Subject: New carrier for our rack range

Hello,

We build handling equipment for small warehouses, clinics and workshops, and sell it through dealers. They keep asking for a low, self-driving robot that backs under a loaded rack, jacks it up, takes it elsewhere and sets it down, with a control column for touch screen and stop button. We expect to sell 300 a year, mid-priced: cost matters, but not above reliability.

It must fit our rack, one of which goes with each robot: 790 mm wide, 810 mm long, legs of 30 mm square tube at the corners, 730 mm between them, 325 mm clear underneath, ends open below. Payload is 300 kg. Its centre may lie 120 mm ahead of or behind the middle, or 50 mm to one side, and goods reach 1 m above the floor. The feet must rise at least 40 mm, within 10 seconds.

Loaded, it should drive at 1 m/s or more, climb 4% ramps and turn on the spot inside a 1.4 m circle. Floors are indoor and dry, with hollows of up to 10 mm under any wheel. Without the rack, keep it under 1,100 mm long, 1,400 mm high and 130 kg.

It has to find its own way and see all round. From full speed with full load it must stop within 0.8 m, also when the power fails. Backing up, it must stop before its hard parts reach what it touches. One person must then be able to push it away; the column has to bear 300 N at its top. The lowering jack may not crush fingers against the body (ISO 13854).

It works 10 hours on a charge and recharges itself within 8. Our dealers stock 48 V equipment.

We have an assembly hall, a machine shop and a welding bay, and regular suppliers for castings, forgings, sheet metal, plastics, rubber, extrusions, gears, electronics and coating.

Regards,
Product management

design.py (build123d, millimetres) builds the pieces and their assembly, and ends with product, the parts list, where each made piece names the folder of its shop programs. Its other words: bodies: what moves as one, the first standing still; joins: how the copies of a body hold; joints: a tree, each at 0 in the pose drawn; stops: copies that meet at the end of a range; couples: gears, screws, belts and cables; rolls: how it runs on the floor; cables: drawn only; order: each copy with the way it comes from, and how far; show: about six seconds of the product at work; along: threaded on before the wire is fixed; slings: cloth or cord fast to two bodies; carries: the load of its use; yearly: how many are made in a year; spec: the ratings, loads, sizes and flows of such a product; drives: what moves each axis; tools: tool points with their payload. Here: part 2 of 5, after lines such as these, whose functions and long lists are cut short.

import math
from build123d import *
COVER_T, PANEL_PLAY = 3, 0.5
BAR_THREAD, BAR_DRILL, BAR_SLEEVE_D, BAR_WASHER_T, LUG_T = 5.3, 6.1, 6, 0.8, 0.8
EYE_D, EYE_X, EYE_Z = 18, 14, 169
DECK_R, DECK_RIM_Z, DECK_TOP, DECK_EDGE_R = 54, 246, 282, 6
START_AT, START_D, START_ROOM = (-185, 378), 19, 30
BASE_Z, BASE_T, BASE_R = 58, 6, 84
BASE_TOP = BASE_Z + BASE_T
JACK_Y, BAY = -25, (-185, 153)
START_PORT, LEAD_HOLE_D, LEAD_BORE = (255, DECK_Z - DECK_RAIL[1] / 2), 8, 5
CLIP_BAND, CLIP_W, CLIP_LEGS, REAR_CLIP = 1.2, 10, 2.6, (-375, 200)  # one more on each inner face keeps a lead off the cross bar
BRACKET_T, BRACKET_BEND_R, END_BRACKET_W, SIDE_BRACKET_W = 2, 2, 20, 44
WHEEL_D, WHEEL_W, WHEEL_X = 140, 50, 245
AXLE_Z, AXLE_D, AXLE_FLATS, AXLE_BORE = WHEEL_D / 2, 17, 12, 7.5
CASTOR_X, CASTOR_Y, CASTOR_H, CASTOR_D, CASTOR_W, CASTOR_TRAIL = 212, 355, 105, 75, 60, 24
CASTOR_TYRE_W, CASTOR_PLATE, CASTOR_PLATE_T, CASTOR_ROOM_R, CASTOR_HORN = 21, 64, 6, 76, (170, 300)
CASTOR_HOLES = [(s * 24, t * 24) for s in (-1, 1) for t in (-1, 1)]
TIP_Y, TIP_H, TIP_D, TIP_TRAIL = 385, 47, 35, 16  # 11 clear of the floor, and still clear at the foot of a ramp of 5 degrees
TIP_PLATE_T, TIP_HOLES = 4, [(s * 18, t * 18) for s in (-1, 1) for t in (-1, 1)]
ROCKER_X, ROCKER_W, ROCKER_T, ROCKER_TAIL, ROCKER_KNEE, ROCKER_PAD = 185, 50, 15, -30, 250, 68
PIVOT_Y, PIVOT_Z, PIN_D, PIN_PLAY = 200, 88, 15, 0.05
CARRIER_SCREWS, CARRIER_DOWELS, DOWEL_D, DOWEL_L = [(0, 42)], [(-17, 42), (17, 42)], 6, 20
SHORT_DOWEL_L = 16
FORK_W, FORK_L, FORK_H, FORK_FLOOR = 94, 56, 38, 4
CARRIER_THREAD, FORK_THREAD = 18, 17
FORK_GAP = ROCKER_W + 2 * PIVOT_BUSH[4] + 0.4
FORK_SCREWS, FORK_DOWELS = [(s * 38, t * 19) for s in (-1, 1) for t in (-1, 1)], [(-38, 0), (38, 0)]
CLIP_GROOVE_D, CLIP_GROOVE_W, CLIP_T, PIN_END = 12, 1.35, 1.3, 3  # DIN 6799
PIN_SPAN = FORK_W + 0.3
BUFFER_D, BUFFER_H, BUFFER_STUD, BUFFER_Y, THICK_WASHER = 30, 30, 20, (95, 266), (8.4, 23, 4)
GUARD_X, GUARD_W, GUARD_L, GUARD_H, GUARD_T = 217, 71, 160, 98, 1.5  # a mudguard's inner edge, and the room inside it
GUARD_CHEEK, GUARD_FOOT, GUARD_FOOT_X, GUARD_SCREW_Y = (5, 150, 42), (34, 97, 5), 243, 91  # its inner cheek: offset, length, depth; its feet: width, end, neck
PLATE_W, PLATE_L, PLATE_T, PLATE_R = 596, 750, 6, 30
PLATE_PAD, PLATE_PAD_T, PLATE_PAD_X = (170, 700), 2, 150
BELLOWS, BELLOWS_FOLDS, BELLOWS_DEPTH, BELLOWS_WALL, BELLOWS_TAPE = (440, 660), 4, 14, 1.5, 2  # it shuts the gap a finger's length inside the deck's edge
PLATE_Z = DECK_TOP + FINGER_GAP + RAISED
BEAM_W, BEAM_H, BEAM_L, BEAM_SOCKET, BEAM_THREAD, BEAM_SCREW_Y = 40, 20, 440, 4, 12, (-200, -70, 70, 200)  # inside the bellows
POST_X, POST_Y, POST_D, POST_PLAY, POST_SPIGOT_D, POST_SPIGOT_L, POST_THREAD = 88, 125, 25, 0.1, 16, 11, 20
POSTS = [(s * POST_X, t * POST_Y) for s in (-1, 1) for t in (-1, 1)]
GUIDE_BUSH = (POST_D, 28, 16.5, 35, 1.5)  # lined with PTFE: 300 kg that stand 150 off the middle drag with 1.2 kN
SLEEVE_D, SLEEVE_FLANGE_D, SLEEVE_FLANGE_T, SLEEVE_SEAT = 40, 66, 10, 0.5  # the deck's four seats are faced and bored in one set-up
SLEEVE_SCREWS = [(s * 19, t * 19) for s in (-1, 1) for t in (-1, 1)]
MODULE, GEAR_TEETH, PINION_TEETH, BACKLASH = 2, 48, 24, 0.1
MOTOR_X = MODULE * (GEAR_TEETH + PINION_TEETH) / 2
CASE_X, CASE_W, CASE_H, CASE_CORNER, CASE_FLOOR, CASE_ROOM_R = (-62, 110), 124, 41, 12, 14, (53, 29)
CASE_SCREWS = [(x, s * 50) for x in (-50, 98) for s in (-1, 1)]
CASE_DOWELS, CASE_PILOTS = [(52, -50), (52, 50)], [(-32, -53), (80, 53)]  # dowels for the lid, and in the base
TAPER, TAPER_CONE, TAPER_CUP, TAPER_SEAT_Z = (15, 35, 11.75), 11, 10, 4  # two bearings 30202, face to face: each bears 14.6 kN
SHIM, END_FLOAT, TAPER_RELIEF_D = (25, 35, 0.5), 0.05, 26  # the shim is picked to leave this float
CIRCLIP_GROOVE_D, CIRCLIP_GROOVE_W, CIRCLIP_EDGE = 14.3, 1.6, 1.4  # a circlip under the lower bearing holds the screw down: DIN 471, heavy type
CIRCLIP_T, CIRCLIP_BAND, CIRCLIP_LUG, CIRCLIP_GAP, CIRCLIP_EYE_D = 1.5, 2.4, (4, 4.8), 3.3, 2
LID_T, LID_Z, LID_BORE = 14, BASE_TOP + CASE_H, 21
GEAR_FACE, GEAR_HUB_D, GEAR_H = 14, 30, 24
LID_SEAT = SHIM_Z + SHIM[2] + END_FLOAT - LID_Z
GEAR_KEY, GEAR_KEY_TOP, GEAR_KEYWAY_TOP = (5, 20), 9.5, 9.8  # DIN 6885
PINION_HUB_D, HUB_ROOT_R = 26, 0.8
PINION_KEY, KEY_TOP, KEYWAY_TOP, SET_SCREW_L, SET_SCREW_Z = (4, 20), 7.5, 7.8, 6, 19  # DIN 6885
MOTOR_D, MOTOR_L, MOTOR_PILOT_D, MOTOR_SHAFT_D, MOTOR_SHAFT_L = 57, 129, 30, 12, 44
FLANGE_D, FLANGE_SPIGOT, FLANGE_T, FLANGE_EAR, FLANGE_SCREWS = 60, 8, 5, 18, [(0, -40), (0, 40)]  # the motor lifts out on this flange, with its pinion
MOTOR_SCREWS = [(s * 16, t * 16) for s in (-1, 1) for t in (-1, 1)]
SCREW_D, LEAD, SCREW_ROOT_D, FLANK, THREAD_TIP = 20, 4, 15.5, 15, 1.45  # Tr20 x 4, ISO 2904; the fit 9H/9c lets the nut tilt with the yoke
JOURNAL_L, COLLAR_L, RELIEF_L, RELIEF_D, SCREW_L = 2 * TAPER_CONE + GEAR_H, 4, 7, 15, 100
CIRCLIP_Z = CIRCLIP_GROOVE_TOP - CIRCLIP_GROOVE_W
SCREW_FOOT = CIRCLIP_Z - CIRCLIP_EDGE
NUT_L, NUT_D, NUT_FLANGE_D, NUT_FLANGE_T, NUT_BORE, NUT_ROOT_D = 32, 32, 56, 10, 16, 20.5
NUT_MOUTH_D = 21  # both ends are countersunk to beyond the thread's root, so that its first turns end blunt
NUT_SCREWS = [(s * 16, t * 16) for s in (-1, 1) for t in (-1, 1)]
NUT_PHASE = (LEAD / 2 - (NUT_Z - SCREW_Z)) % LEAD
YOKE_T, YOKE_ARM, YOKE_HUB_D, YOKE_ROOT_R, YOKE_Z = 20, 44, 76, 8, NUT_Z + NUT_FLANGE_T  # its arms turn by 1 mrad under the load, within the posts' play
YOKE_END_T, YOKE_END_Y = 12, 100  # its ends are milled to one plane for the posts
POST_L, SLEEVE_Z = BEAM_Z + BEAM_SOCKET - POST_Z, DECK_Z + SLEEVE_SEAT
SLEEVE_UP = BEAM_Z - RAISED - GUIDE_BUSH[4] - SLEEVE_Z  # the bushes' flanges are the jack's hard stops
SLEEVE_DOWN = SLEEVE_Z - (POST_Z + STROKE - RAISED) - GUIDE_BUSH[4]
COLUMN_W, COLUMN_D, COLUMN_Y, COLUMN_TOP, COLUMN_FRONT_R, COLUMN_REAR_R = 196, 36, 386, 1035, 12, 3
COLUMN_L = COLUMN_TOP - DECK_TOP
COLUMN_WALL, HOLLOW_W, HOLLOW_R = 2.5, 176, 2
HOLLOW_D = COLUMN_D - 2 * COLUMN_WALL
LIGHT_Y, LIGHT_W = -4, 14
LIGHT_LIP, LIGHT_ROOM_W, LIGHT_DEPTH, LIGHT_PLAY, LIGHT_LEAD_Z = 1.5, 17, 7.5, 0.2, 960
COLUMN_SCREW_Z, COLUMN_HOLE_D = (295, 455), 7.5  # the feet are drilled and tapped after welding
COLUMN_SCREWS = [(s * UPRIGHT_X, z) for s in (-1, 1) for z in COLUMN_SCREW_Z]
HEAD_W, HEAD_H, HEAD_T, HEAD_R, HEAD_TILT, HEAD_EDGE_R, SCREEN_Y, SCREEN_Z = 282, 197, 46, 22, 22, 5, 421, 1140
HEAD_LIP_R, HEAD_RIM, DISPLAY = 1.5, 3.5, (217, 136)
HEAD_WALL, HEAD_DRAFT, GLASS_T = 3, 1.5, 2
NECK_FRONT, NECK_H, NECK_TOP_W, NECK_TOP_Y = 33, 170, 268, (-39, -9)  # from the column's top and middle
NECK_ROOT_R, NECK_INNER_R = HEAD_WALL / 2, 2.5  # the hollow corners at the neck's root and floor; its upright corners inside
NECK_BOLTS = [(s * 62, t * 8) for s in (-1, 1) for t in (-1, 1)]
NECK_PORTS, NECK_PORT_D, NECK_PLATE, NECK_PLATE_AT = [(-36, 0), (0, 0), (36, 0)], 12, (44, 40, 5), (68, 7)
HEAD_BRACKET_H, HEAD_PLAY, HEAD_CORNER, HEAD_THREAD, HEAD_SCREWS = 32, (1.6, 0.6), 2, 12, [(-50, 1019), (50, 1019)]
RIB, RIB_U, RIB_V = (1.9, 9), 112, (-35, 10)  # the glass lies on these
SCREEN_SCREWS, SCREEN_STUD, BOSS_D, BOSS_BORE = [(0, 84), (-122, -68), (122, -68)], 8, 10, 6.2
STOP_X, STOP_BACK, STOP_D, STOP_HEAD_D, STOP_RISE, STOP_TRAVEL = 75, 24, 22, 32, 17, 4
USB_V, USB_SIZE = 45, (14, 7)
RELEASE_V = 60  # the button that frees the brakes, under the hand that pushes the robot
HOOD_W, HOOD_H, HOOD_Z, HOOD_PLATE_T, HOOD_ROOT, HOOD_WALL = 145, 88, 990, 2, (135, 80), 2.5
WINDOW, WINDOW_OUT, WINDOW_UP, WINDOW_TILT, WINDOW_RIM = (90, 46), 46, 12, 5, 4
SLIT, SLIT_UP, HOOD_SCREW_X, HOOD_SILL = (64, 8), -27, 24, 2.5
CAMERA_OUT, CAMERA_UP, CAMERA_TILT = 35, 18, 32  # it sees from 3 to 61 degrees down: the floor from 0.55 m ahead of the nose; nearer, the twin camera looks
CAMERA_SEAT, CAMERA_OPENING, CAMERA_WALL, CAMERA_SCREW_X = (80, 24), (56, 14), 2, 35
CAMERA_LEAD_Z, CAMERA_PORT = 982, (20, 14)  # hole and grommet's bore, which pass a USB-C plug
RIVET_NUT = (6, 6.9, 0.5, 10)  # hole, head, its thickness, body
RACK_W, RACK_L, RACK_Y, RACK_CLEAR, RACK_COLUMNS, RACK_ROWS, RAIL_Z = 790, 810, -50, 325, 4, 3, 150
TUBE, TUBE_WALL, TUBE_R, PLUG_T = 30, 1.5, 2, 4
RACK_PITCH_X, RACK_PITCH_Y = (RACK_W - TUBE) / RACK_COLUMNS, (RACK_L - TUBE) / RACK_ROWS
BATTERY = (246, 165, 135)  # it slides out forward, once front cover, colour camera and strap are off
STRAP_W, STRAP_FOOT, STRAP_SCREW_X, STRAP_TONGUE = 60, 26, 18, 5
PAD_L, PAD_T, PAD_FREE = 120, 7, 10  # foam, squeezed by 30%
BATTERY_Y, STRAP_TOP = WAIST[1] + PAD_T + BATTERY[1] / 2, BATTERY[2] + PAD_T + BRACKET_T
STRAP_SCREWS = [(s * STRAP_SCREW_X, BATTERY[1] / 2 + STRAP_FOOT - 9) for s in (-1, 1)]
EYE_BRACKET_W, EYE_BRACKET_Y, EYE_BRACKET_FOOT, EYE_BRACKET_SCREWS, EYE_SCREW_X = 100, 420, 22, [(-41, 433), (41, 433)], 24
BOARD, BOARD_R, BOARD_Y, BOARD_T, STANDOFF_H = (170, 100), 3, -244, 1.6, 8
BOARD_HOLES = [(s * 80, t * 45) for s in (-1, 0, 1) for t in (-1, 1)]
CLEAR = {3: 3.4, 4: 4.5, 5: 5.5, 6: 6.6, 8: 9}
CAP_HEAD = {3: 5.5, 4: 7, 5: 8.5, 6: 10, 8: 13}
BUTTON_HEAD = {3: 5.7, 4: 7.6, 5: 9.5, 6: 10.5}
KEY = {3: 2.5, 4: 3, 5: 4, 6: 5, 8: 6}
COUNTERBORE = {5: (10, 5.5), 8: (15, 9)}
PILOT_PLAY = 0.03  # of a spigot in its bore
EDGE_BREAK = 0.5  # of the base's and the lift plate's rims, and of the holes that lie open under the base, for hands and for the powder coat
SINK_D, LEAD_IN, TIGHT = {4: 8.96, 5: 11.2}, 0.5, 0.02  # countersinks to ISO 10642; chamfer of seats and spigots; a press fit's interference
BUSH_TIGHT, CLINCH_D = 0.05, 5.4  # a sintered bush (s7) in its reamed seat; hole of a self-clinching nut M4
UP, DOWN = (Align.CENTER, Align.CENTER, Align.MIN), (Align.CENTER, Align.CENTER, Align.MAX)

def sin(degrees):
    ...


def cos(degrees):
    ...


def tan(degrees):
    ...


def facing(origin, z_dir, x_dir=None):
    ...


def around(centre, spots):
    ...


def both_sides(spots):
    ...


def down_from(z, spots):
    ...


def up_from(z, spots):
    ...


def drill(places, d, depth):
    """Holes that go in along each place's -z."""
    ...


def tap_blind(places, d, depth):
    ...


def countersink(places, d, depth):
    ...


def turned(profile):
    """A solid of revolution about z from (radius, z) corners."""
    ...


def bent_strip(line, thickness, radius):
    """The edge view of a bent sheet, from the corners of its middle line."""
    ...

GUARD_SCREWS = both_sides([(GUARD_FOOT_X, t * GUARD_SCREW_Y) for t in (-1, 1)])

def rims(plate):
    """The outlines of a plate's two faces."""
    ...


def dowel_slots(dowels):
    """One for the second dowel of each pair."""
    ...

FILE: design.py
def make_pivot_fork():
    with BuildPart() as fork:
        Box(FORK_W, FORK_L, FORK_H, align=UP)
        drill([facing((FORK_W / 2, 0, PIVOT_Z - BASE_TOP), (1, 0, 0))], PIN_D, FORK_W)
        chamfer(fork.edges().filter_by(GeomType.CIRCLE), LEAD_IN)
        with Locations((0, 0, FORK_FLOOR)):
            Box(FORK_GAP, FORK_L, FORK_H, align=UP, mode=Mode.SUBTRACT)
        tap_blind(up_from(0, FORK_SCREWS), 8, FORK_THREAD)
        drill(up_from(0, FORK_DOWELS), DOWEL_D - TIGHT, SHORT_DOWEL_L - BASE_T + 1)
    return fork.part


def make_pivot_pin():
    with BuildPart() as pin:
        Cylinder((PIN_D - PIN_PLAY) / 2, PIN_SPAN + 2 * (CLIP_GROOVE_W + PIN_END))
        chamfer(pin.edges().filter_by(GeomType.CIRCLE), 2 * LEAD_IN)
        with Locations(*[(0, 0, s * (PIN_SPAN + CLIP_GROOVE_W) / 2) for s in (-1, 1)]):
            Cylinder(PIN_D, CLIP_GROOVE_W, mode=Mode.SUBTRACT)
            Cylinder(CLIP_GROOVE_D / 2, CLIP_GROOVE_W)
    return pin.part


def guard_line():
    """Middle line of a mudguard from foot to foot, in y and z."""
    foot, wall, top = GUARD_T / 2, (GUARD_L + GUARD_T) / 2, GUARD_H + GUARD_T / 2
    return [(-GUARD_FOOT[1], foot), (-wall, foot), (-wall, top), (wall, top), (wall, foot), (GUARD_FOOT[1], foot)]


def cheek_line():
    """Middle line of its inner cheek, in x and z."""
    x, top = GUARD_X - GUARD_CHEEK[0] + GUARD_T / 2, GUARD_H + GUARD_T / 2
    return [(GUARD_X, top), (x, top), (x, top - GUARD_CHEEK[2])]


def make_mudguard():
    """It keeps the tyre's spray off the electrics; the side cover shuts its outer side."""
    hoop, cheek = Plane.YZ.offset(GUARD_X) * bent_strip(guard_line(), GUARD_T, BRACKET_BEND_R), Plane.XZ * bent_strip(cheek_line(), GUARD_T, BRACKET_BEND_R)
    with BuildPart() as guard:
        extrude(hoop, GUARD_W, dir=(1, 0, 0))
        with Locations(*[(GUARD_FOOT_X + s * (GUARD_FOOT[0] + GUARD_W) / 2, 0) for s in (-1, 1)]):
            Box(GUARD_W, 2 * GUARD_FOOT[1], GUARD_FOOT[2], align=UP, mode=Mode.SUBTRACT)
        extrude(cheek, GUARD_CHEEK[1] / 2, both=True)
        drill(down_from(GUARD_T, GUARD_SCREWS[2:]), CLEAR[4], GUARD_T)
    return guard.part


# Jack

def gear_outline(teeth):
    """Involute teeth of 20 degrees, one of them on +x."""
    pitch_r = MODULE * teeth / 2
    base_r, tip_r, root_r = pitch_r * cos(20), pitch_r + MODULE, pitch_r - 1.25 * MODULE
    roll = lambda r: tan(a := math.degrees(math.acos(min(base_r / r, 1)))) - math.radians(a)
    half = lambda r: math.degrees((math.pi * MODULE / 2 - BACKLASH) / (2 * pitch_r) + roll(pitch_r) - roll(r))
    at = lambda r, angle: (r * cos(angle), r * sin(angle))
    radii = [root_r + (tip_r - root_r) * k / 5 for k in range(6)]
    with BuildSketch() as outline:
        with BuildLine():
            for k in range(teeth):
                mid, step = 360 * k / teeth, 360 / teeth
                Spline(*[at(r, mid - half(r)) for r in radii])
                ThreePointArc(at(tip_r, mid - half(tip_r)), at(tip_r, mid), at(tip_r, mid + half(tip_r)))
                Spline(*[at(r, mid + half(r)) for r in radii[::-1]])
                ThreePointArc(at(root_r, mid + half(root_r)), at(root_r, mid + step / 2), at(root_r, mid + step - half(root_r)))
        make_face()
    return outline.sketch


def gear_blank(teeth, hub_d, bore):
    outline = gear_outline(teeth)
    with BuildPart() as gear:
        extrude(outline, GEAR_FACE, dir=(0, 0, 1))
        Cylinder(hub_d / 2, GEAR_H, align=UP)
        fillet(gear.edges().filter_by(GeomType.CIRCLE).filter_by(lambda e: (round(2 * e.radius), round(e.arc_center.Z)) == (hub_d, GEAR_FACE)), HUB_ROOT_R)
        drill([Pos(0, 0, GEAR_H)], bore, GEAR_H)
        chamfer(gear.edges().filter_by(GeomType.CIRCLE).filter_by(lambda e: abs(e.radius - bore / 2) < 0.01), LEAD_IN)
    return gear.part


def make_screw_gear():
    """It stands between the two bearings' inner rings, which set its height; the key drives the screw."""
    blank = gear_blank(GEAR_TEETH, GEAR_HUB_D, TAPER[0])
    with BuildPart() as gear:
        add(blank)
        Box(GEAR_KEYWAY_TOP, GEAR_KEY[0], GEAR_H, align=(Align.MIN, Align.CENTER, Align.MIN), mode=Mode.SUBTRACT)
    return gear.part


def make_pinion():
    """The key drives it; the set screw, on the key, only keeps it up."""
    blank = gear_blank(PINION_TEETH, PINION_HUB_D, MOTOR_SHAFT_D)
    with BuildPart() as pinion:
        add(blank)
        Box(KEYWAY_TOP, PINION_KEY[0], GEAR_H, align=(Align.MIN, Align.CENTER, Align.MIN), mode=Mode.SUBTRACT)
        drill([facing((PINION_HUB_D / 2, 0, SET_SCREW_Z), (1, 0, 0))], 5, PINION_HUB_D / 2)
    return pinion.part


def thread_turn(root_r, open_r):
    """One turn of the trapezoidal groove, starting on +x at z = 0."""
    mouth = THREAD_TIP / 2 + abs(open_r - root_r) * tan(FLANK)
    with BuildPart() as groove:
        with BuildSketch(Plane.XZ):
            Polygon((root_r, -THREAD_TIP / 2), (open_r, -mouth), (open_r, mouth), (root_r, THREAD_TIP / 2), align=None)
        with BuildLine():
            Helix(LEAD, LEAD, (SCREW_D - LEAD / 2) / 2)
        sweep(is_frenet=True)
    return groove.part


JOURNAL_D, GEAR_KEY_SEAT = TAPER[0] + TIGHT / 2, Pos(GEAR_KEY_TOP, 0, -JOURNAL_L / 2)  # k6


def jack_screw_profile():
    journal, r, start = JOURNAL_D / 2, SCREW_D / 2, COLLAR_L + RELIEF_L
    return [(0, SCREW_FOOT), (journal - LEAD_IN, SCREW_FOOT), (journal, SCREW_FOOT + LEAD_IN), (journal, 0), (r, 0), (r, COLLAR_L), (RELIEF_D / 2, COLLAR_L),
            (RELIEF_D / 2, start), (r, start), (r, SCREW_L - 2.5), (RELIEF_D / 2, SCREW_L), (0, SCREW_L)]


def make_jack_screw():
    """The shoulder that stands on the upper bearing's inner ring is z = 0."""
    blank, groove, start = turned(jack_screw_profile()), thread_turn(SCREW_ROOT_D / 2, SCREW_D / 2 + 0.2), COLLAR_L + RELIEF_L
    key = GEAR_KEY_SEAT * make_key(*GEAR_KEY)
    with BuildPart() as screw:
        add(turned([(0, COLLAR_L), *jack_screw_profile()[6:]]))
        for z in range(start // LEAD * LEAD - LEAD, SCREW_L + LEAD // 2, LEAD):
            add(groove.moved(Pos(0, 0, z)), mode=Mode.SUBTRACT)
        add(split(blank, Plane.XY.offset(COLLAR_L), Keep.BOTTOM, mode=Mode.PRIVATE))
        add(key, mode=Mode.SUBTRACT)
        with Locations((0, 0, CIRCLIP_Z)):
            Cylinder(SCREW_D / 2, CIRCLIP_GROOVE_W, align=UP, mode=Mode.SUBTRACT)
            Cylinder(CIRCLIP_GROOVE_D / 2, CIRCLIP_GROOVE_W, align=UP)
    return screw.part


def jack_nut_profile():
    body, flange = NUT_D / 2, NUT_FLANGE_D / 2
    return [(flange, 0), (flange, NUT_FLANGE_T), (body, NUT_FLANGE_T), (body, NUT_L - 2 * LEAD_IN), (body - 2 * LEAD_IN, NUT_L)]


def jack_nut_bore():
    """From the top down."""
    mouth, bore = NUT_MOUTH_D / 2, NUT_BORE / 2
    return [(mouth, NUT_L), (bore, NUT_L - mouth + bore), (bore, mouth - bore), (mouth, 0)]


def make_jack_nut():
    blank, groove = turned(jack_nut_profile() + jack_nut_bore()), thread_turn(NUT_ROOT_D / 2, NUT_BORE / 2 - 0.2)
    with BuildPart() as nut:
        add(blank)
        for k in range(-2, NUT_L // LEAD + 1):
            add(groove.moved(Pos(0, 0, NUT_PHASE + k * LEAD)), mode=Mode.SUBTRACT)
        drill(up_from(0, NUT_SCREWS), 5, NUT_FLANGE_T)
    return nut.part


def case_outline():
    with BuildSketch() as outline:
        with Locations((sum(CASE_X) / 2, 0)):
            RectangleRounded(CASE_X[1] - CASE_X[0], CASE_W, CASE_CORNER)
    return outline.sketch


def gear_room():
    with BuildSketch() as room:
        Circle(CASE_ROOM_R[0])
        with Locations((MOTOR_X, 0)):
            Circle(CASE_ROOM_R[1])
        fillet(room.vertices().filter_by(lambda v: abs(v.Y) > 1), 5)
    return room.sketch


def make_gear_case():
    outline, room = case_outline(), Pos(0, 0, CASE_FLOOR) * gear_room()
    with BuildPart() as case:
        extrude(outline, CASE_H)
        extrude(room, CASE_H, dir=(0, 0, 1), mode=Mode.SUBTRACT)
        drill([Pos(0, 0, CASE_FLOOR)], TAPER[1], CASE_FLOOR - TAPER_SEAT_Z)
        chamfer(case.edges().filter_by(GeomType.CIRCLE).filter_by(lambda e: abs(e.radius - TAPER[1] / 2) < 0.01).sort_by(Axis.Z)[-1], LEAD_IN)
        drill([Pos(0, 0, TAPER_SEAT_Z)], TAPER_RELIEF_D, TAPER_SEAT_Z)  # the base plate shuts it
        drill(down_from(CASE_H, CASE_SCREWS), CLEAR[6], CASE_H)
        drill(down_from(CASE_H, CASE_DOWELS), DOWEL_D - TIGHT, SHORT_DOWEL_L / 2 + 1)
        drill(up_from(0, CASE_PILOTS), DOWEL_D - TIGHT, SHORT_DOWEL_L - BASE_T + 1)
    return case.part


def make_gear_lid():
    outline, slot, motor = case_outline(), dowel_slots(CASE_DOWELS), up_from(0, [(MOTOR_X, 0)])
    with BuildPart() as lid:
        extrude(outline, LID_T)
        drill(motor, FLANGE_D, LID_T)
        chamfer(lid.faces().sort_by(Axis.Z)[-1].inner_wires().edges(), LEAD_IN)
        drill(up_from(0, [(0, 0)]), TAPER[1], LID_SEAT)
        chamfer(lid.edges().filter_by(GeomType.CIRCLE).filter_by(lambda e: abs(e.radius - TAPER[1] / 2) < 0.01).sort_by(Axis.Z)[0], LEAD_IN)
        for d, spots in ((LID_BORE, [(0, 0)]), (6, around((MOTOR_X, 0), FLANGE_SCREWS)), (CLEAR[6], CASE_SCREWS), (DOWEL_D, CASE_DOWELS[::2])):
            drill(up_from(0, spots), d, LID_T)
        extrude(slot, LID_T, dir=(0, 0, 1), mode=Mode.SUBTRACT)
    return lid.part


def flange_outline():
    with BuildSketch() as outline:
        Circle(FLANGE_D / 2 + 2)
        SlotCenterPoint((0, 0), FLANGE_SCREWS[1], FLANGE_EAR)
        fillet(outline.vertices().filter_by(lambda v: abs(abs(v.X) - FLANGE_EAR / 2) < 0.01 and abs(v.Y) < FLANGE_SCREWS[1][1] - 1), 11)
    return outline.sketch


def make_motor_flange():
    """The face that lies on the lid is z = 0."""
    outline, motor_screws = flange_outline(), up_from(-FLANGE_SPIGOT, MOTOR_SCREWS)
    with BuildPart() as flange:
        extrude(outline, FLANGE_T)
        Cylinder((FLANGE_D - PILOT_PLAY) / 2, FLANGE_SPIGOT, align=DOWN)
        drill([Pos(0, 0, FLANGE_T)], MOTOR_PILOT_D, FLANGE_T + FLANGE_SPIGOT)
        chamfer([flange.faces().sort_by(Axis.Z)[0].outer_wire().edge(), flange.faces().sort_by(Axis.Z)[-1].inner_wires().edge()], LEAD_IN)
        drill(motor_screws, CLEAR[5], FLANGE_T + FLANGE_SPIGOT)
        drill(motor_screws, *COUNTERBORE[5])
        drill(down_from(FLANGE_T, FLANGE_SCREWS), CLEAR[6], FLANGE_T)
    return flange.part


def yoke_outline():
    with BuildSketch() as plan:
        for s in (-1, 1):
            SlotCenterPoint((0, 0), (s * POST_X, POST_Y), YOKE_ARM)
        Circle(YOKE_HUB_D / 2)
        fillet(plan.vertices().filter_by(lambda v: abs(math.hypot(v.X, v.Y) - YOKE_HUB_D / 2) < 0.1 and abs(v.Y) > 1), YOKE_ROOT_R)
        Circle(NUT_D / 2 + 0.2, mode=Mode.SUBTRACT)
    return plan.sketch


def make_yoke():
    outline = yoke_outline()
    with BuildPart() as yoke:
        extrude(outline, YOKE_T)
        with Locations(*[(0, s * (YOKE_END_Y + YOKE_ARM), YOKE_END_T) for s in (-1, 1)]):
            Box(2 * (POST_X + YOKE_ARM), 2 * YOKE_ARM, YOKE_T, align=UP, mode=Mode.SUBTRACT)
        for d, spots in ((POST_SPIGOT_D, POSTS), (CLEAR[5], NUT_SCREWS)):
            drill(down_from(YOKE_T, spots), d, YOKE_T)
    return yoke.part


def make_guide_post():
    """The shoulder that stands on the yoke is z = 0."""
    with BuildPart() as post:
        Cylinder((POST_D - POST_PLAY) / 2, POST_L, align=UP)
        Cylinder((POST_SPIGOT_D - PILOT_PLAY) / 2, POST_SPIGOT_L, align=DOWN)
        ends = post.edges().filter_by(GeomType.CIRCLE).sort_by(Axis.Z)
        chamfer([ends[0], ends[-1]], 2 * LEAD_IN)
        tap_blind([Pos(0, 0, POST_L), *up_from(-POST_SPIGOT_L, [(0, 0)])], 8, POST_THREAD)
    return post.part


def make_guide_sleeve():
    """The flange's top, under the deck, is z = 0."""
    with BuildPart() as sleeve:
        Cylinder((SLEEVE_D - PILOT_PLAY) / 2, SLEEVE_UP, align=UP)
        Cylinder(SLEEVE_FLANGE_D / 2, SLEEVE_FLANGE_T, align=DOWN)
        Cylinder(SLEEVE_D / 2, SLEEVE_DOWN, align=DOWN)
        drill([Pos(0, 0, SLEEVE_UP)], GUIDE_BUSH[1], SLEEVE_UP + SLEEVE_DOWN)
        ends = sleeve.edges().filter_by(GeomType.CIRCLE).group_by(Axis.Z)
        chamfer(ends[0] + ends[-1], LEAD_IN)
        drill(down_from(0, SLEEVE_SCREWS), 5, SLEEVE_FLANGE_T)
    return sleeve.part


BEAM_POSTS = [(0, s * POST_Y) for s in (-1, 1)]
BEAM_SCREWS = [(0, y) for y in BEAM_SCREW_Y]
PLATE_SCREWS = both_sides([(POST_X, y) for y in BEAM_SCREW_Y])


def make_lift_beam():
    with BuildPart() as beam:
        Box(BEAM_W, BEAM_L, BEAM_H, align=UP)
        drill(up_from(0, BEAM_POSTS), POST_D + 0.2, BEAM_SOCKET)
        drill(down_from(BEAM_H, BEAM_POSTS), CLEAR[8], BEAM_H)
        drill(down_from(BEAM_H, BEAM_POSTS), *COUNTERBORE[8])
        tap_blind(down_from(BEAM_H, BEAM_SCREWS), 5, BEAM_THREAD)
    return beam.part


def plate_outline():
    with BuildSketch() as plan:
        RectangleRounded(PLATE_W, PLATE_L, PLATE_R)
    return plan.sketch


def make_lift_plate():
    outline = plate_outline()
    with BuildPart() as plate:
        extrude(outline, PLATE_T)
        chamfer(rims(plate), EDGE_BREAK)
        countersink(down_from(PLATE_T, PLATE_SCREWS), 5, PLATE_T)
    return plate.part


def make_plate_pad():
    """It grips the rack, and leaves the plate's screws open."""
    with BuildPart() as pad:
        with BuildSketch():
            RectangleRounded(*PLATE_PAD, 10)
            with Locations(*[(POST_X - PLATE_PAD_X, y) for y in BEAM_SCREW_Y]):
                Circle(SINK_D[5] / 2 + 1.4, mode=Mode.SUBTRACT)
        extrude(amount=PLATE_PAD_T)
    return pad.part


def make_bellows():
    """Coated fabric, drawn as it stands at this height; hook-and-loop tape holds it to the deck's cover and to the plate."""
    height = PLATE_Z - DECK_TOP
    pitch = (height - 2 * BELLOWS_TAPE) / (2 * BELLOWS_FOLDS)
    with BuildPart() as bellows:
        for inset, mode in ((0, Mode.ADD), (BELLOWS_WALL, Mode.SUBTRACT)):
            for k in range(2 * BELLOWS_FOLDS + 1):
                with BuildSketch(Plane.XY.offset(BELLOWS_TAPE + k * pitch)):
                    Rectangle(*grown(BELLOWS, -inset - k % 2 * BELLOWS_DEPTH))
            loft(ruled=True, mode=mode)
        with BuildSketch(Plane.XY, Plane.XY.offset(height - BELLOWS_TAPE)):
            Rectangle(*BELLOWS)
            Rectangle(*grown(BELLOWS, -BELLOWS_DEPTH), mode=Mode.SUBTRACT)
        extrude(amount=BELLOWS_TAPE)
    return bellows.part


# Column and head

def column_section():
    with BuildSketch() as section:
        Rectangle(COLUMN_W, COLUMN_D)
        fillet(section.vertices().group_by(Axis.Y)[0], COLUMN_REAR_R)
        fillet(section.vertices().group_by(Axis.Y)[-1], COLUMN_FRONT_R)
        RectangleRounded(HOLLOW_W, HOLLOW_D, HOLLOW_R, mode=Mode.SUBTRACT)
        with Locations(*both_sides([(COLUMN_W / 2, LIGHT_Y)])):  # a T-slot for the light on each edge
            Rectangle(2 * LIGHT_DEPTH, LIGHT_W, mode=Mode.SUBTRACT)
        with Locations(*both_sides([((COLUMN_W - LIGHT_DEPTH - LIGHT_LIP) / 2, LIGHT_Y)])):
            RectangleRounded(LIGHT_DEPTH - LIGHT_LIP, LIGHT_ROOM_W, 0.5, mode=Mode.SUBTRACT)
    return section.sketch


def on_column(way, x, z):
    """On the column's front (1) or back (-1), from the middle of its foot."""
    return facing((x, way * COLUMN_D / 2, z - DECK_TOP), (0, way, 0))


HOOD_SCREWS = [on_column(1, s * HOOD_SCREW_X, HOOD_Z + SLIT_UP) for s in (-1, 1)]
COLUMN_HOLES = [*((on_column(-1, x, z), COLUMN_HOLE_D) for x, z in COLUMN_SCREWS), *((on_column(1, x, z), CLEAR[5]) for x, z in HEAD_SCREWS),
                *((place, RIVET_NUT[0]) for place in HOOD_SCREWS), (on_column(1, 0, CAMERA_LEAD_Z), CAMERA_PORT[0]),
                *((facing((s * (COLUMN_W / 2 - LIGHT_DEPTH), LIGHT_Y, LIGHT_LEAD_Z - DECK_TOP), (s, 0, 0)), LEAD_HOLE_D) for s in (-1, 1))]


def make_column():
    section = column_section()
    with BuildPart() as column:
        extrude(section, COLUMN_L)
        for place, d in COLUMN_HOLES:
            drill([place], d, COLUMN_WALL)
    return column.part


def diffuser_section():
    """Its face is x = 0; two legs stand on the slot's floor, beside the light strip."""
    nose, body, back, wall = LIGHT_W / 2 - LIGHT_PLAY, LIGHT_ROOM_W / 2 - LIGHT_PLAY, LIGHT_LIP + LIGHT_PLAY, 1.5
    half = [(0, nose), (-back, nose), (-back, body), (LIGHT_PLAY - LIGHT_DEPTH, body), (LIGHT_PLAY - LIGHT_DEPTH, body - wall), (-back - wall, body - wall), (-back - wall, nose - wall), (-wall, nose - wall)]
    return half + [(x, -y) for x, y in half[::-1]]


def make_diffuser():
    with BuildPart() as diffuser:
        with BuildSketch():
            Polygon(*diffuser_section(), align=None)
        extrude(amount=COLUMN_L, dir=(0, 0, 1))
    return diffuser.part


# The head's origin is the middle of its glass, which faces +z; its mould opens that way
FACE = facing((0, SCREEN_Y - COLUMN_Y, SCREEN_Z - COLUMN_TOP), (0, cos(HEAD_TILT), sin(HEAD_TILT)), (-1, 0, 0))  # from the column's top
NECK = FACE.inverse()
STOP_SEAT = facing((STOP_X, HEAD_H / 2 - STOP_BACK * tan(HEAD_DRAFT), -STOP_BACK), (0, cos(HEAD_DRAFT), -sin(HEAD_DRAFT)), (1, 0, 0))
USB_SEAT = facing((HEAD_W / 2 - HEAD_T / 2 * tan(HEAD_DRAFT), USB_V, -HEAD_T / 2), (1, 0, 0), (0, 1, 0))
RELEASE_SEAT = facing((HEAD_T / 2 * tan(HEAD_DRAFT) - HEAD_W / 2, RELEASE_V, -HEAD_T / 2), (-cos(HEAD_DRAFT), 0, -sin(HEAD_DRAFT)), (0, 1, 0))
NECK_HOLES = [(spot, d) for spots, d in ((NECK_BOLTS, CLEAR[5]), (NECK_PORTS, NECK_PORT_D)) for spot in spots]
HEAD_HOLES = [(STOP_SEAT, STOP_D + PANEL_PLAY), (RELEASE_SEAT, START_D + PANEL_PLAY), *((NECK * up_from(0, [spot])[0], d) for spot, d in NECK_HOLES)]  # drilled after moulding
BOSSES = down_from(-GLASS_T - SCREEN_STUD, SCREEN_SCREWS)

def head_body(inset):
    """A drafted slab, whose back flares from the column's width to its own."""
    with BuildPart() as neck:
        for z, width, (back, front) in ((inset, COLUMN_W, (-COLUMN_D / 2, NECK_FRONT)), (NECK_H - inset, NECK_TOP_W, NECK_TOP_Y)):
            with BuildSketch(Plane(NECK).offset(z)):
                with Locations((0, (back + front) / 2)):
                    RectangleRounded(width - 2 * inset, front - back - 2 * inset, NECK_INNER_R if inset else COLUMN_REAR_R)
        loft(ruled=True)
        if inset:  # outside, the floor's edge lies flush on the column
            fillet(neck.faces().sort_by(Axis(NECK))[0].edges(), NECK_ROOT_R)
    with BuildPart() as body:
        with BuildSketch():
            RectangleRounded(HEAD_W - 2 * inset, HEAD_H - 2 * inset, HEAD_R - inset)
        extrude(amount=inset - HEAD_T, taper=HEAD_DRAFT)
        fillet(body.edges().group_by(Axis.Z)[0], HEAD_EDGE_R - inset)
        if not inset:
            fillet(body.edges().group_by(Axis.Z)[-1], HEAD_LIP_R)
        add(neck.part)
        fillet(body.edges(Select.NEW), NECK_ROOT_R + inset)
    return body.part


def head_hollow():
    room, x, y = head_body(HEAD_WALL), HEAD_W / 2 - HEAD_WALL, HEAD_H / 2 - HEAD_WALL
    ribs = [Pos(s * RIB_U, t * y) for s in (-1, 1) for t in (-1, 1)] + [Pos(s * x, v) * Rot(0, 0, 90) for s in (-1, 1) for v in RIB_V]
    with BuildPart() as hollow:
        add(room)
        with Locations(*BOSSES):
            Cone(BOSS_D / 2 + 0.6, BOSS_D / 2, HEAD_T, align=DOWN, mode=Mode.SUBTRACT)
        with BuildSketch(Plane.XY.offset(-HEAD_T)):
            with Locations(*ribs):
                Rectangle(RIB[0], 2 * RIB[1])
        extrude(amount=HEAD_T - GLASS_T, taper=0.55, mode=Mode.SUBTRACT)
    return hollow.part


def usb_opening(length):
    with BuildPart() as opening:
        with BuildSketch(Plane(USB_SEAT).offset(-HEAD_WALL - 0.5)):
            SlotOverall(*USB_SIZE)
        extrude(amount=length)
    return opening.part


def head_moulding():
    skin, hollow, usb = head_body(0), head_hollow(), usb_opening(HEAD_WALL + 1)
    with BuildPart() as shell:
        add(skin)
        add([hollow, usb], mode=Mode.SUBTRACT)
        drill(BOSSES, CLEAR[3], HEAD_WALL)
        with Locations(*[boss * Pos(0, 0, -HEAD_WALL) for boss in BOSSES]):
            Cone(BOSS_BORE / 2 + 0.6, BOSS_BORE / 2, HEAD_T, align=DOWN, mode=Mode.SUBTRACT)
    return shell.part


def make_head_shell():
    moulding = head_moulding()
    with BuildPart() as shell:
        add(moulding)
        for place, d in HEAD_HOLES:
            drill([place * Pos(0, 0, 0.2)], d, HEAD_WALL + 0.4)
    return shell.part


HEAD_BRACKET = (HOLLOW_W - HEAD_PLAY[0], HOLLOW_D - HEAD_PLAY[1])
HEAD_THREADS = [facing((x, HOLLOW_D / 2, z - COLUMN_TOP), (0, 1, 0)) for x, z in HEAD_SCREWS]


def make_head_bracket():
    """A plug in the column's top, drawn against its front wall; the head's floor is clamped between it and the neck plates."""
    with BuildPart() as bracket:
        with Locations((0, HEAD_PLAY[1] / 2, 0)):
            Box(*HEAD_BRACKET, HEAD_BRACKET_H, align=DOWN)
        chamfer(bracket.edges().filter_by(Axis.Z), HEAD_CORNER)
        drill(down_from(0, NECK_BOLTS), CLEAR[5], HEAD_BRACKET_H)
        drill(down_from(0, NECK_PORTS), NECK_PORT_D + 2, HEAD_BRACKET_H)
        tap_blind(HEAD_THREADS, 5, HEAD_THREAD)
    return bracket.part


NECK_PLATE_THREADS = [spot for spot in NECK_BOLTS if spot[0] > 0]


def make_neck_plate():
    """One lies on each side of the cables, which touch only the shell. Turned over, the right plate is the left one."""
    with BuildPart() as plate:
        with BuildSketch():
            with Locations(NECK_PLATE_AT):
                RectangleRounded(*NECK_PLATE[:2], 3)
        extrude(amount=NECK_PLATE[2] / 2, both=True)
        drill(down_from(NECK_PLATE[2] / 2, NECK_PLATE_THREADS), 5, NECK_PLATE[2])
    return plate.part


# The hood's origin is the middle of its back, on the column's front
HOOD_BACK = Plane((0, 0, 0), x_dir=(-1, 0, 0), z_dir=(0, 1, 0))
WINDOW_PLANE = Plane((0, WINDOW_OUT, WINDOW_UP), x_dir=(-1, 0, 0), z_dir=(0, cos(WINDOW_TILT), sin(WINDOW_TILT)))
CAMERA_PLANE = Plane((0, CAMERA_OUT, CAMERA_UP), x_dir=(-1, 0, 0), z_dir=(0, cos(CAMERA_TILT), -sin(CAMERA_TILT)))
CAMERA_SCREWS = [CAMERA_PLANE.location * place for place in up_from(0, both_sides([(CAMERA_SCREW_X, 0)]))]


def funnel(*sections):
    """A ruled loft through rounded rectangles, each as plane, size and corner radius."""
    with BuildPart() as body:
        for plane, size, r in sections:
            with BuildSketch(plane):
                RectangleRounded(*size, r)
        loft(ruled=True)
    return body.part


def grown(size, by):
    return tuple(v + 2 * by for v in size)


def window_pane(play):
    """Its edge is bevelled, so that the hood's rebate leaves the mould."""
    with BuildPart() as pane:
        with BuildSketch(WINDOW_PLANE):
            RectangleRounded(*grown(WINDOW, play), 6 + play)
        extrude(amount=-GLASS_T, taper=WINDOW_TILT + 2)
    return pane.part


def hood_hollow():
    room = funnel((HOOD_BACK, grown(HOOD_ROOT, -HOOD_WALL), 6), (WINDOW_PLANE.offset(-GLASS_T - HOOD_WALL), grown(WINDOW, WINDOW_RIM - HOOD_WALL), 7))
    with BuildPart() as hollow:
        add(room)
        with BuildSketch(HOOD_BACK):
            with Locations((0, SLIT_UP)):
                SlotOverall(*grown(SLIT, 1.5))
        extrude(amount=WINDOW_OUT, taper=-1, mode=Mode.SUBTRACT)
        with Locations(*[facing((s * HOOD_SCREW_X, 0, SLIT_UP), (0, 1, 0)) for s in (-1, 1)]):  # room for the rivet nuts' heads
            Cylinder(RIVET_NUT[1] / 2 + 0.25, RIVET_NUT[2], align=UP)
    return hollow.part


def make_camera_hood():
    outside = funnel((HOOD_BACK.offset(HOOD_PLATE_T), HOOD_ROOT, 8), (WINDOW_PLANE, grown(WINDOW, WINDOW_RIM), 10))
    hollow, rebate = hood_hollow(), window_pane(0.2)
    with BuildPart() as hood:
        with BuildSketch(HOOD_BACK):
            RectangleRounded(HOOD_W, HOOD_H, 6)
        extrude(amount=HOOD_PLATE_T)
        add(outside)
        add([hollow, rebate], mode=Mode.SUBTRACT)
        with BuildSketch(WINDOW_PLANE.offset(-GLASS_T)):
            RectangleRounded(*grown(WINDOW, -1.7), 4.3)
        extrude(amount=2 * HOOD_WALL, dir=(0, -1, 0), mode=Mode.SUBTRACT)
        with BuildSketch(HOOD_BACK.offset(HOOD_SILL)):  # the slit under the window hides the hood's screws
            with Locations((0, SLIT_UP)):
                SlotOverall(*grown(SLIT, -0.2))
        extrude(amount=WINDOW_OUT, taper=-1, mode=Mode.SUBTRACT)
        drill([facing((s * HOOD_SCREW_X, HOOD_SILL, SLIT_UP), (0, 1, 0)) for s in (-1, 1)], CLEAR[4] + 0.3, HOOD_SILL)
    return hood.part


def make_camera_bezel():
    """The black recess of the window; its back tilts the depth camera down."""
    outside = funnel((WINDOW_PLANE.offset(-GLASS_T), grown(WINDOW, -2), 4), (CAMERA_PLANE, CAMERA_SEAT, 4))
    mouth = funnel((WINDOW_PLANE.offset(0.1), grown(WINDOW, -4), 4), *((CAMERA_PLANE.offset(w), CAMERA_OPENING, 4) for w in (CAMERA_WALL, -0.1)))
    pane = window_pane(0)
    with BuildPart() as bezel:
        add([pane, outside])
        add(mouth, mode=Mode.SUBTRACT)
        drill(CAMERA_SCREWS, 1.7, 6)
    return bezel.part


# Battery strap and camera bracket

def strap_line():
    """Foot, front and top; the top's end hooks into the bulkhead."""
    y, top = (BATTERY[1] + BRACKET_T) / 2, STRAP_TOP - BRACKET_T / 2
    return [(BATTERY[1] / 2 + STRAP_FOOT, BRACKET_T / 2), (y, BRACKET_T / 2), (y, top), (BAY[1] - STRAP_TONGUE - BATTERY_Y, top)]


def make_battery_strap():
    edge_view = Plane.YZ * bent_strip(strap_line(), BRACKET_T, BRACKET_BEND_R)
    with BuildPart() as strap:
        extrude(edge_view, STRAP_W / 2, both=True)
        drill(down_from(BRACKET_T, STRAP_SCREWS), CLEAR[5], BRACKET_T)
    return strap.part


def make_battery_pad():
    with BuildPart() as pad:
        with BuildSketch():
            RectangleRounded(STRAP_W, PAD_L, 3)
        extrude(amount=PAD_FREE)
    return pad.part


def eye_bracket_line():
    return [(EYE_BRACKET_FOOT, BRACKET_T / 2), (-BRACKET_T / 2, BRACKET_T / 2), (-BRACKET_T / 2, EYE_Z + 12 - BASE_TOP)]


EYE_SCREWS = [facing((s * EYE_SCREW_X, -BRACKET_T, EYE_Z - BASE_TOP), (0, -1, 0)) for s in (-1, 1)]
EYE_BRACKET_FEET = down_from(BRACKET_T, around((0, -EYE_BRACKET_Y), EYE_BRACKET_SCREWS))


def make_eye_bracket():
    edge_view = Plane.YZ * bent_strip(eye_bracket_line(), BRACKET_T, BRACKET_BEND_R)
    with BuildPart() as bracket:
        extrude(edge_view, EYE_BRACKET_W / 2, both=True)
        drill(EYE_SCREWS, CLEAR[3], BRACKET_T)
        drill(EYE_BRACKET_FEET, CLEAR[4], BRACKET_T)
    return bracket.part


def make_power_board():
    with BuildPart() as board:
        with BuildSketch():
            RectangleRounded(*BOARD, BOARD_R)
        extrude(amount=BOARD_T)
        drill(down_from(BOARD_T, BOARD_HOLES), 3.2, BOARD_T)
    return board.part


# Rack: square tube, along x

def rack_tube(length, mitred=False):
    with BuildPart() as tube:
        with BuildSketch(Plane.YZ):
            RectangleRounded(TUBE, TUBE, TUBE_R)
            RectangleRounded(TUBE - 2 * TUBE_WALL, TUBE - 2 * TUBE_WALL, TUBE_R - TUBE_WALL, mode=Mode.SUBTRACT)
        extrude(amount=length / 2, both=True)
        for s in (-1, 1) * mitred:  # the long side is +y
            split(bisect_by=Plane((s * (length - TUBE) / 2, 0, 0), z_dir=(-s, 1, 0)))
    return tube.part


STRINGER_L, RUNG_L, LEG_L = RACK_L - 2 * TUBE, RACK_PITCH_X - TUBE, RACK_CLEAR - PLUG_T


def make_rack_side():
    return rack_tube(RACK_L, True)


def make_rack_end():
    return rack_tube(RACK_W, True)


def make_rack_stringer():
    return rack_tube(STRINGER_L)


def make_rack_rung():
    return rack_tube(RUNG_L)


def make_rack_leg():
    return rack_tube(LEG_L)


# Standard parts

def hex_socket(z, across, depth):
    with BuildPart() as socket:
        with BuildSketch(Plane.XY.offset(z)):
            RegularPolygon(across / 2, 6, major_radius=False)
        extrude(amount=-depth)
    return socket.part


def screw(d, length, head, key):
    """head: its outline from the shank to the top, as (radius, z)."""
    body, socket = turned([(0, -length), (0.4 * d, -length), (d / 2, 0.1 * d - length), *head, (0, head[-1][1])]), hex_socket(head[-1][1], key, 0.4 * d)
    with BuildPart() as piece:
        add(body)
        add(socket, mode=Mode.SUBTRACT)
    return piece.part


def make_cap_screw(d, length):
    r = CAP_HEAD[d] / 2
    return screw(d, length, [(d / 2, 0), (r, 0), (r, 0.9 * d), (r - 0.1 * d, d)], KEY[d])


def make_button_screw(d, length):
    r = BUTTON_HEAD[d] / 2
    return screw(d, length, [(d / 2, 0), (r, 0), (r, 0.08 * d), (0.88 * r, 0.25 * d), (0.7 * r, 0.43 * d), (0.45 * r, 0.55 * d)], 0.6 * d)


def make_sunk_screw(d, length):
    return screw(d, length, [(d / 2, (d - SINK_D[d]) / 2), (SINK_D[d] / 2, 0)], 0.6 * d)


def make_tapping_screw():
    return turned([(0, -6.5), (0.2, -6.5), (1.1, -4.7), (1.1, 0), (2.1, 0), (2.1, 1.1), (1.4, 1.8), (0, 1.8)])


def make_set_screw():
    return screw(5, SET_SCREW_L, [(2.5, 0)], 2.5)


def make_key(width, length):
    """It lies along z, with its back on x = 0."""
    with BuildPart() as key:
        with BuildSketch(Plane.YZ):
            SlotOverall(length, width, rotation=90)
        extrude(amount=-width)
    return key.part


def make_nut(d, across, height, base=0, sides=6):
    with BuildPart() as nut:
        with BuildSketch(Plane.XY.offset(base)):
            RegularPolygon(across / 2, sides, major_radius=False)
            Circle(d / 2, mode=Mode.SUBTRACT)
        extrude(amount=height)
    return nut.part


def make_lock_nut(d, across, height, whole):
    """With its nylon insert on top."""
    hexagon, collar = make_nut(d, across, height), turned([(d / 2, height), (0.47 * across, height), (0.4 * across, whole), (d / 2, whole)])
    with BuildPart() as nut:
        add([hexagon, collar])
    return nut.part


def make_clinch_nut():
    return turned([(2, -0.9), (CLINCH_D / 2, -0.9), (CLINCH_D / 2, 0), (3.95, 0), (3.95, 2), (2, 2)])


def make_rivet_nut():
    hole, head, t, length = RIVET_NUT  # drawn before its neck is folded
    return turned([(2, -length), (hole / 2, -length), (hole / 2, 0), (head / 2, 0), (head / 2, t), (2.35, t), (2.35, 4.5 - length), (2, 4.5 - length)])


def clip_reach(d):
    """From a P-clip's screw to its cable."""
    return d / 2 + 8


def make_cable_clip(d):
    """The cable runs along y above the origin, and the screw is at +x."""
    r, bend, end = (d + CLIP_BAND) / 2, 1 + CLIP_BAND / 2, clip_reach(d) + CLIP_W / 2
    loop_z, leg_z = r + CLIP_BAND / 2, CLIP_LEGS - CLIP_BAND / 2
    fall = math.degrees(math.asin((loop_z - leg_z - bend) / (r + bend)))
    with BuildPart() as clip:
        with BuildLine(Plane.XZ) as band:
            Line((end, CLIP_BAND / 2), (0, CLIP_BAND / 2))
            CenterArc((0, loop_z), r, -90, -270 - fall)
            CenterArc(((r + bend) * cos(fall), leg_z + bend), bend, 180 - fall, 90 + fall)
            Line(((r + bend) * cos(fall), leg_z), (end, leg_z))
        with BuildSketch(Plane((end, 0, CLIP_BAND / 2), x_dir=(0, 1, 0), z_dir=(-1, 0, 0))):
            Rectangle(CLIP_W, CLIP_BAND)
        sweep(path=band.line)
        drill([Pos(clip_reach(d), 0, CLIP_LEGS)], 4.4, CLIP_LEGS)
        fillet(clip.edges().filter_by(Axis.Z).group_by(Axis.X)[-1], 0.4 * CLIP_W)
    return clip.part


def make_ring(bore, outside, height, base=0):
    return turned([(bore / 2, base), (outside / 2, base), (outside / 2, base + height), (bore / 2, base + height)])


def make_dowel(d, length):
    return turned([(0, 0), (d / 2 - 0.4, 0), (d / 2, 1), (d / 2, length - 1), (d / 2 - 0.4, length), (0, length)])


def make_bush(bore, seat, length, flange, t):
    outside = seat + BUSH_TIGHT
    return turned([(bore / 2, t - length), (outside / 2 - LEAD_IN, t - length), (outside / 2, t - length + LEAD_IN), (outside / 2, 0), (flange / 2, 0), (flange / 2, t), (bore / 2, t)])


def make_e_clip():
    with BuildPart() as clip:
        with BuildSketch():
            Circle(11.5)
            Circle(CLIP_GROOVE_D / 2, mode=Mode.SUBTRACT)
            Polygon((0, -5.2), (4, -5.2), (12, -6.5), (12, 6.5), (4, 5.2), (0, 5.2), align=None, mode=Mode.SUBTRACT)
        extrude(amount=CLIP_T)
    return clip.part


def make_circlip():
    """Sprung into its groove, with its gap at -y. The band thins toward the lugs."""
    inner, across = CIRCLIP_GROOVE_D / 2, (CIRCLIP_GAP + CIRCLIP_LUG[0]) / 2
    outer, eye_r = inner + CIRCLIP_LUG[1], inner + CIRCLIP_LUG[1] / 2
    with BuildPart() as circlip:
        with BuildSketch() as flat:
            with Locations((0, 0.2 * CIRCLIP_BAND)):
                Circle(inner + 0.8 * CIRCLIP_BAND)
            Rectangle(CIRCLIP_GAP + 2 * CIRCLIP_LUG[0], outer, align=(Align.CENTER, Align.MAX))
            Circle(outer, mode=Mode.INTERSECT)
            Circle(inner, mode=Mode.SUBTRACT)
            Rectangle(CIRCLIP_GAP, 2 * outer, align=(Align.CENTER, Align.MAX), mode=Mode.SUBTRACT)
            fillet(flat.vertices().filter_by(lambda v: v.Y < -1), 0.4)
            with Locations(*[(s * across, -math.sqrt(eye_r**2 - across**2)) for s in (-1, 1)]):
                Circle(CIRCLIP_EYE_D / 2, mode=Mode.SUBTRACT)
        extrude(amount=CIRCLIP_T)
    return circlip.part


TAPER_RACE = (13.4, 15.7)  # radii of the outer ring's raceway, at its back and at its face


def make_taper_cup():
    """Its back is z = 0."""
    r = TAPER[1] / 2
    return turned([(TAPER_RACE[0], 0), (r - 0.6, 0), (r, 0.6), (r, TAPER_CUP), (TAPER_RACE[1], TAPER_CUP)])


def make_taper_cone():
    """The inner ring, with its rollers and cage drawn as one cone."""
    r, face, back = TAPER[0] / 2, TAPER[2] - TAPER_CONE, TAPER[2]
    rollers = [(TAPER_RACE[0] - 0.04 + (TAPER_RACE[1] - TAPER_RACE[0]) * z / TAPER_CUP, z) for z in (2, 9.5)]
    return turned([(r, face), (10.2, face), (10.2, 2), *rollers, (12.4, 10.4), (12.4, back), (r + 0.6, back), (r, back - 0.6)])


def make_buffer():
    return turned([(0, -BUFFER_STUD), (4, -BUFFER_STUD), (4, 0), (BUFFER_D / 2, 0), (BUFFER_D / 2, BUFFER_H), (4, BUFFER_H), (4, BUFFER_H - 8), (0, BUFFER_H - 8)])


def make_grommet(hole_d, bore_d, panel, over=2.5):
    bore, hole, lip, t = bore_d / 2, hole_d / 2, hole_d / 2 + over, panel / 2
    return turned([(bore, -t - 2), (lip - 1, -t - 2), (lip, -t), (hole, -t), (hole, t), (lip, t), (lip - 1, t + 2), (bore, t + 2)])


def make_standoff():
    with BuildPart() as standoff:
        with BuildSketch():
            RegularPolygon(2.75, 6, major_radius=False)
        extrude(amount=STANDOFF_H)
        Cylinder(1.5, BASE_T, align=DOWN)
        drill([Pos(0, 0, STANDOFF_H)], 3, 6)
    return standoff.part


def make_ring_terminal():
    with BuildPart() as lug:
        with BuildSketch():
            SlotCenterPoint((3, 0), (0, 0), 6.5)
            Circle(1.6, mode=Mode.SUBTRACT)
        extrude(amount=LUG_T)
        with Locations(facing((5, 0, 2.2), (1, 0, 0))):
            Cylinder(2, 9, align=UP)
    return lug.part


def make_tube_plug():
    with BuildPart() as plug:
        with BuildSketch():
            RectangleRounded(TUBE, TUBE, TUBE_R)
        extrude(amount=-PLUG_T)
        with BuildSketch():
            RectangleRounded(*[TUBE - 2 * TUBE_WALL - 2.4] * 2, 1)
        extrude(amount=13)
        with BuildSketch(*[Plane.XY.offset(2 + 2.8 * k) for k in range(4)]):  # ribs that bite in the tube
            RectangleRounded(*[TUBE - 2 * TUBE_WALL + 4 * TIGHT] * 2, 1)
        extrude(amount=0.9)
        Box(*[TUBE - 2 * TUBE_WALL - 5.6] * 2, 13, align=UP, mode=Mode.SUBTRACT)
    return plug.part


# Hub servo motor with its brake, about z, with +z outward and the tyre's middle at z = 0

AXLE_END = ROCKER_X - ROCKER_W / 2 - WHEEL_X
HUB_BEARING, HUB_BEARING_Z, HUB_STACK, HUB_SLOTS, HUB_POLES = (AXLE_D, 40, 12), (-29, 26), (-15, 28), 27, 30
HUB_TOOTH_W, HUB_RECESS_D, HUB_WEB_Z = 5.5, 60, (-11, 4)  # the driver lies in the stator's recess on one side of its web
HUB_DISC_Z, HUB_DISC_T = 29.6, 3


def make_hub_axle():
    shaft = turned([(AXLE_BORE / 2, AXLE_END), (AXLE_D / 2, AXLE_END), (AXLE_D / 2, -17), (11, -17), (11, 26), (AXLE_D / 2, 26), (AXLE_D / 2, 38), (0, 38), (0, -12), (AXLE_BORE / 2, -12)])
    with BuildPart() as axle:
        add(shaft)
        with Locations(*[(0, s * AXLE_FLATS, AXLE_END) for s in (-1, 1)]):
            Box(AXLE_D, AXLE_FLATS, ROCKER_W, align=UP, mode=Mode.SUBTRACT)  # the flats' shoulders set the track
    return axle.part


def stator_teeth():
    with BuildSketch() as lamination:
        Circle(36)
        with PolarLocations(42, HUB_SLOTS):
            Rectangle(15, HUB_TOOTH_W)
        with PolarLocations(50.2, HUB_SLOTS):
            Rectangle(2, 9.5)
    return Pos(0, 0, HUB_STACK[0]) * lamination.sketch


def make_hub_stator():
    teeth, recesses = stator_teeth(), [make_ring(22, HUB_RECESS_D, HUB_STACK[1], z) for z in (HUB_WEB_Z[0] - HUB_STACK[1], HUB_WEB_Z[1])]
    with BuildPart() as stator:
        extrude(teeth, HUB_STACK[1])
        add(recesses, mode=Mode.SUBTRACT)
        Cylinder(11, 60, mode=Mode.SUBTRACT)
    return stator.part


def make_hub_windings():
    teeth, coils = stator_teeth(), make_ring(74, 97, HUB_STACK[1] + 8, HUB_STACK[0] - 4)
    with BuildPart() as windings:
        add(coils)
        extrude(teeth, HUB_STACK[1], mode=Mode.SUBTRACT)
    return windings.part


def make_hub_board():
    """Driver, Hall sensors and encoder."""
    return make_ring(22, HUB_RECESS_D - 2, 2, HUB_STACK[0])


def make_hub_brake():
    """Coil, springs, armature and back plate, in one: the springs clamp the disc when the coil is dead."""
    low, high = HUB_DISC_Z - 0.1, HUB_DISC_Z + HUB_DISC_T + 0.1
    return turned([(11, 13), (34, 13), (34, 18), (52, 18), (52, low), (34, low), (34, high), (52, high), (52, 35), (27, 35), (27, 19), (11, 19)])


def make_hub_brake_disc():
    """Lined on both faces, and splined to the drum."""
    return make_ring(72, 111, HUB_DISC_T, HUB_DISC_Z)


def make_hub_drum():
    """Of steel: its wall carries the magnets' flux from pole to pole."""
    r = WHEEL_D / 2 - 10
    return turned([(0, 39), (18, 39), (18, 38), (20, 38), (20, 26), (25, 26), (25, 36), (55.5, 36), (55.5, -23), (r, -23), (r, 38), (r - 2, 40), (30, 40), (28, 42), (0, 42)])


def make_hub_magnets():
    ring = make_ring(104, 111, HUB_STACK[1], HUB_STACK[0])
    with BuildPart() as magnets:
        add(ring)
        with PolarLocations(52, HUB_POLES):
            Box(5, 1, 2 * HUB_STACK[1], mode=Mode.SUBTRACT)
    return magnets.part


def make_hub_cover():
    r = WHEEL_D / 2 - 10
    disc = turned([(9, -32), (25, -32), (27, -27), (r, -27), (r, -23), (55.5, -23), (55.5, -21), (25, -21), (25, -17), (20, -17), (20, -29), (18, -29), (18, -30), (9, -30)])
    with BuildPart() as cover:
        add(disc)
        with Locations((0, 0, -27)), PolarLocations(57, 6):
            Cylinder(2.7, 2, align=DOWN)  # heads of its six screws
    return cover.part


def make_hub_tyre():
    with BuildPart() as tyre:
        Cylinder(WHEEL_D / 2, WHEEL_W)
        fillet(tyre.edges().filter_by(GeomType.CIRCLE), 5)
        Cylinder(WHEEL_D / 2 - 10, WHEEL_W, mode=Mode.SUBTRACT)
    return tyre.part


# Castors: the top of the plate is z = 0, and the wheels trail toward -y

def castor_plate(side, t, holes, d, race, pin):
    with BuildPart() as plate:
        Box(side, side, t, align=DOWN)
        fillet(plate.edges().filter_by(Axis.Z), 5)
        Cylinder(race[0] / 2, race[1], align=DOWN)
        Cylinder(pin[0] / 2, pin[1], align=DOWN)
        drill(down_from(0, holes), d, t)
    return plate.part


def make_castor_plate():
    return castor_plate(CASTOR_PLATE, CASTOR_PLATE_T, CASTOR_HOLES, 6, (44, 13), (12, 48))


CASTOR_AXLE = Location((0, -CASTOR_TRAIL, CASTOR_D / 2 - CASTOR_H), (0, 90, 0))
CASTOR_GAP = CASTOR_W - 2 * CASTOR_TYRE_W


def make_castor_body():
    with BuildPart() as body:
        with Locations(CASTOR_AXLE):
            Cylinder(CASTOR_D / 2 - 4, CASTOR_GAP - 0.4)
            Cylinder(5, CASTOR_W - 8)
        with Locations((0, 0, -13.1)):
            Cylinder(20, 10, align=DOWN)
            Cylinder(CASTOR_GAP / 2 - 0.5, 45, align=DOWN)
        drill([Pos()], 12.1, 48.2)
    return body.part


def make_castor_wheel():
    """Its inner face is z = 0."""
    r = CASTOR_D / 2
    with BuildPart() as wheel:
        Cylinder(r, CASTOR_TYRE_W, align=UP)
        fillet(wheel.edges().filter_by(GeomType.CIRCLE), 4)
        drill([Pos(0, 0, CASTOR_TYRE_W)], 2 * r - 18, 2)
        Cylinder(9, CASTOR_TYRE_W, align=UP)
        drill(up_from(0, [(0, 0)]), 10.1, CASTOR_TYRE_W - 3.9)
    return wheel.part


TIP_AXLE = Location((0, -TIP_TRAIL, TIP_D / 2 - TIP_H), (0, 90, 0))


def make_tip_plate():
    return castor_plate(48, TIP_PLATE_T, TIP_HOLES, CLEAR[5], (32, 8), (8, 11))


def make_tip_fork():
    with BuildPart() as fork:
        with BuildSketch(Plane.YZ):
            with Locations((-TIP_TRAIL, TIP_D / 2 - TIP_H)):
                Circle(7)
            with Locations((0, -9.6)):
                Rectangle(30, 3)
            make_hull()
        extrude(amount=12.5, both=True)
        with Locations((0, 0, -11.1)):
            Box(20.4, 4 * TIP_D, TIP_H, align=DOWN, mode=Mode.SUBTRACT)
        with Locations(TIP_AXLE):
            Cylinder(3, 26)
        drill([Pos()], 8.1, 12)
    return fork.part


def make_tip_wheel():
    with BuildPart() as wheel:
        Cylinder(TIP_D / 2, 20)
        fillet(wheel.edges().filter_by(GeomType.CIRCLE), 3)
        Cylinder(3.05, 20, mode=Mode.SUBTRACT)
    return wheel.part



MOTOR_PLUG, KEY_SEAT = (15, MOTOR_L + 12), Pos(KEY_TOP, 0, 2 + PINION_KEY[1] / 2 - MOTOR_SHAFT_L)


def make_jack_motor():
    """Its flange is z = 0: the gearbox, the brushless motor, and the encoder with the socket."""
    r = MOTOR_D / 2
    case = turned([(MOTOR_SHAFT_D / 2 + 0.05, -3), (MOTOR_PILOT_D / 2 - 0.02, -3), (MOTOR_PILOT_D / 2 - 0.02, 0), (r, 0), (r, 52), (r - 2, 52), (r - 2, 56), (r, 56), (r, MOTOR_L - 2), (r - 2, MOTOR_L),
                   (MOTOR_PLUG[0], MOTOR_L), (MOTOR_PLUG[0], MOTOR_L + 20), (0, MOTOR_L + 20), (0, 20), (MOTOR_SHAFT_D / 2 + 0.05, 20)])
    with BuildPart() as motor:
        add(case)
        drill(up_from(0, MOTOR_SCREWS), 5, 12)
    return motor.part


def make_jack_motor_shaft():
    key = KEY_SEAT * make_key(*PINION_KEY)
    with BuildPart() as shaft:
        with Locations((0, 0, -MOTOR_SHAFT_L)):
            Cylinder(MOTOR_SHAFT_D / 2 - 0.01, MOTOR_SHAFT_L + 19.9, align=UP)
        add(key, mode=Mode.SUBTRACT)
    return shaft.part
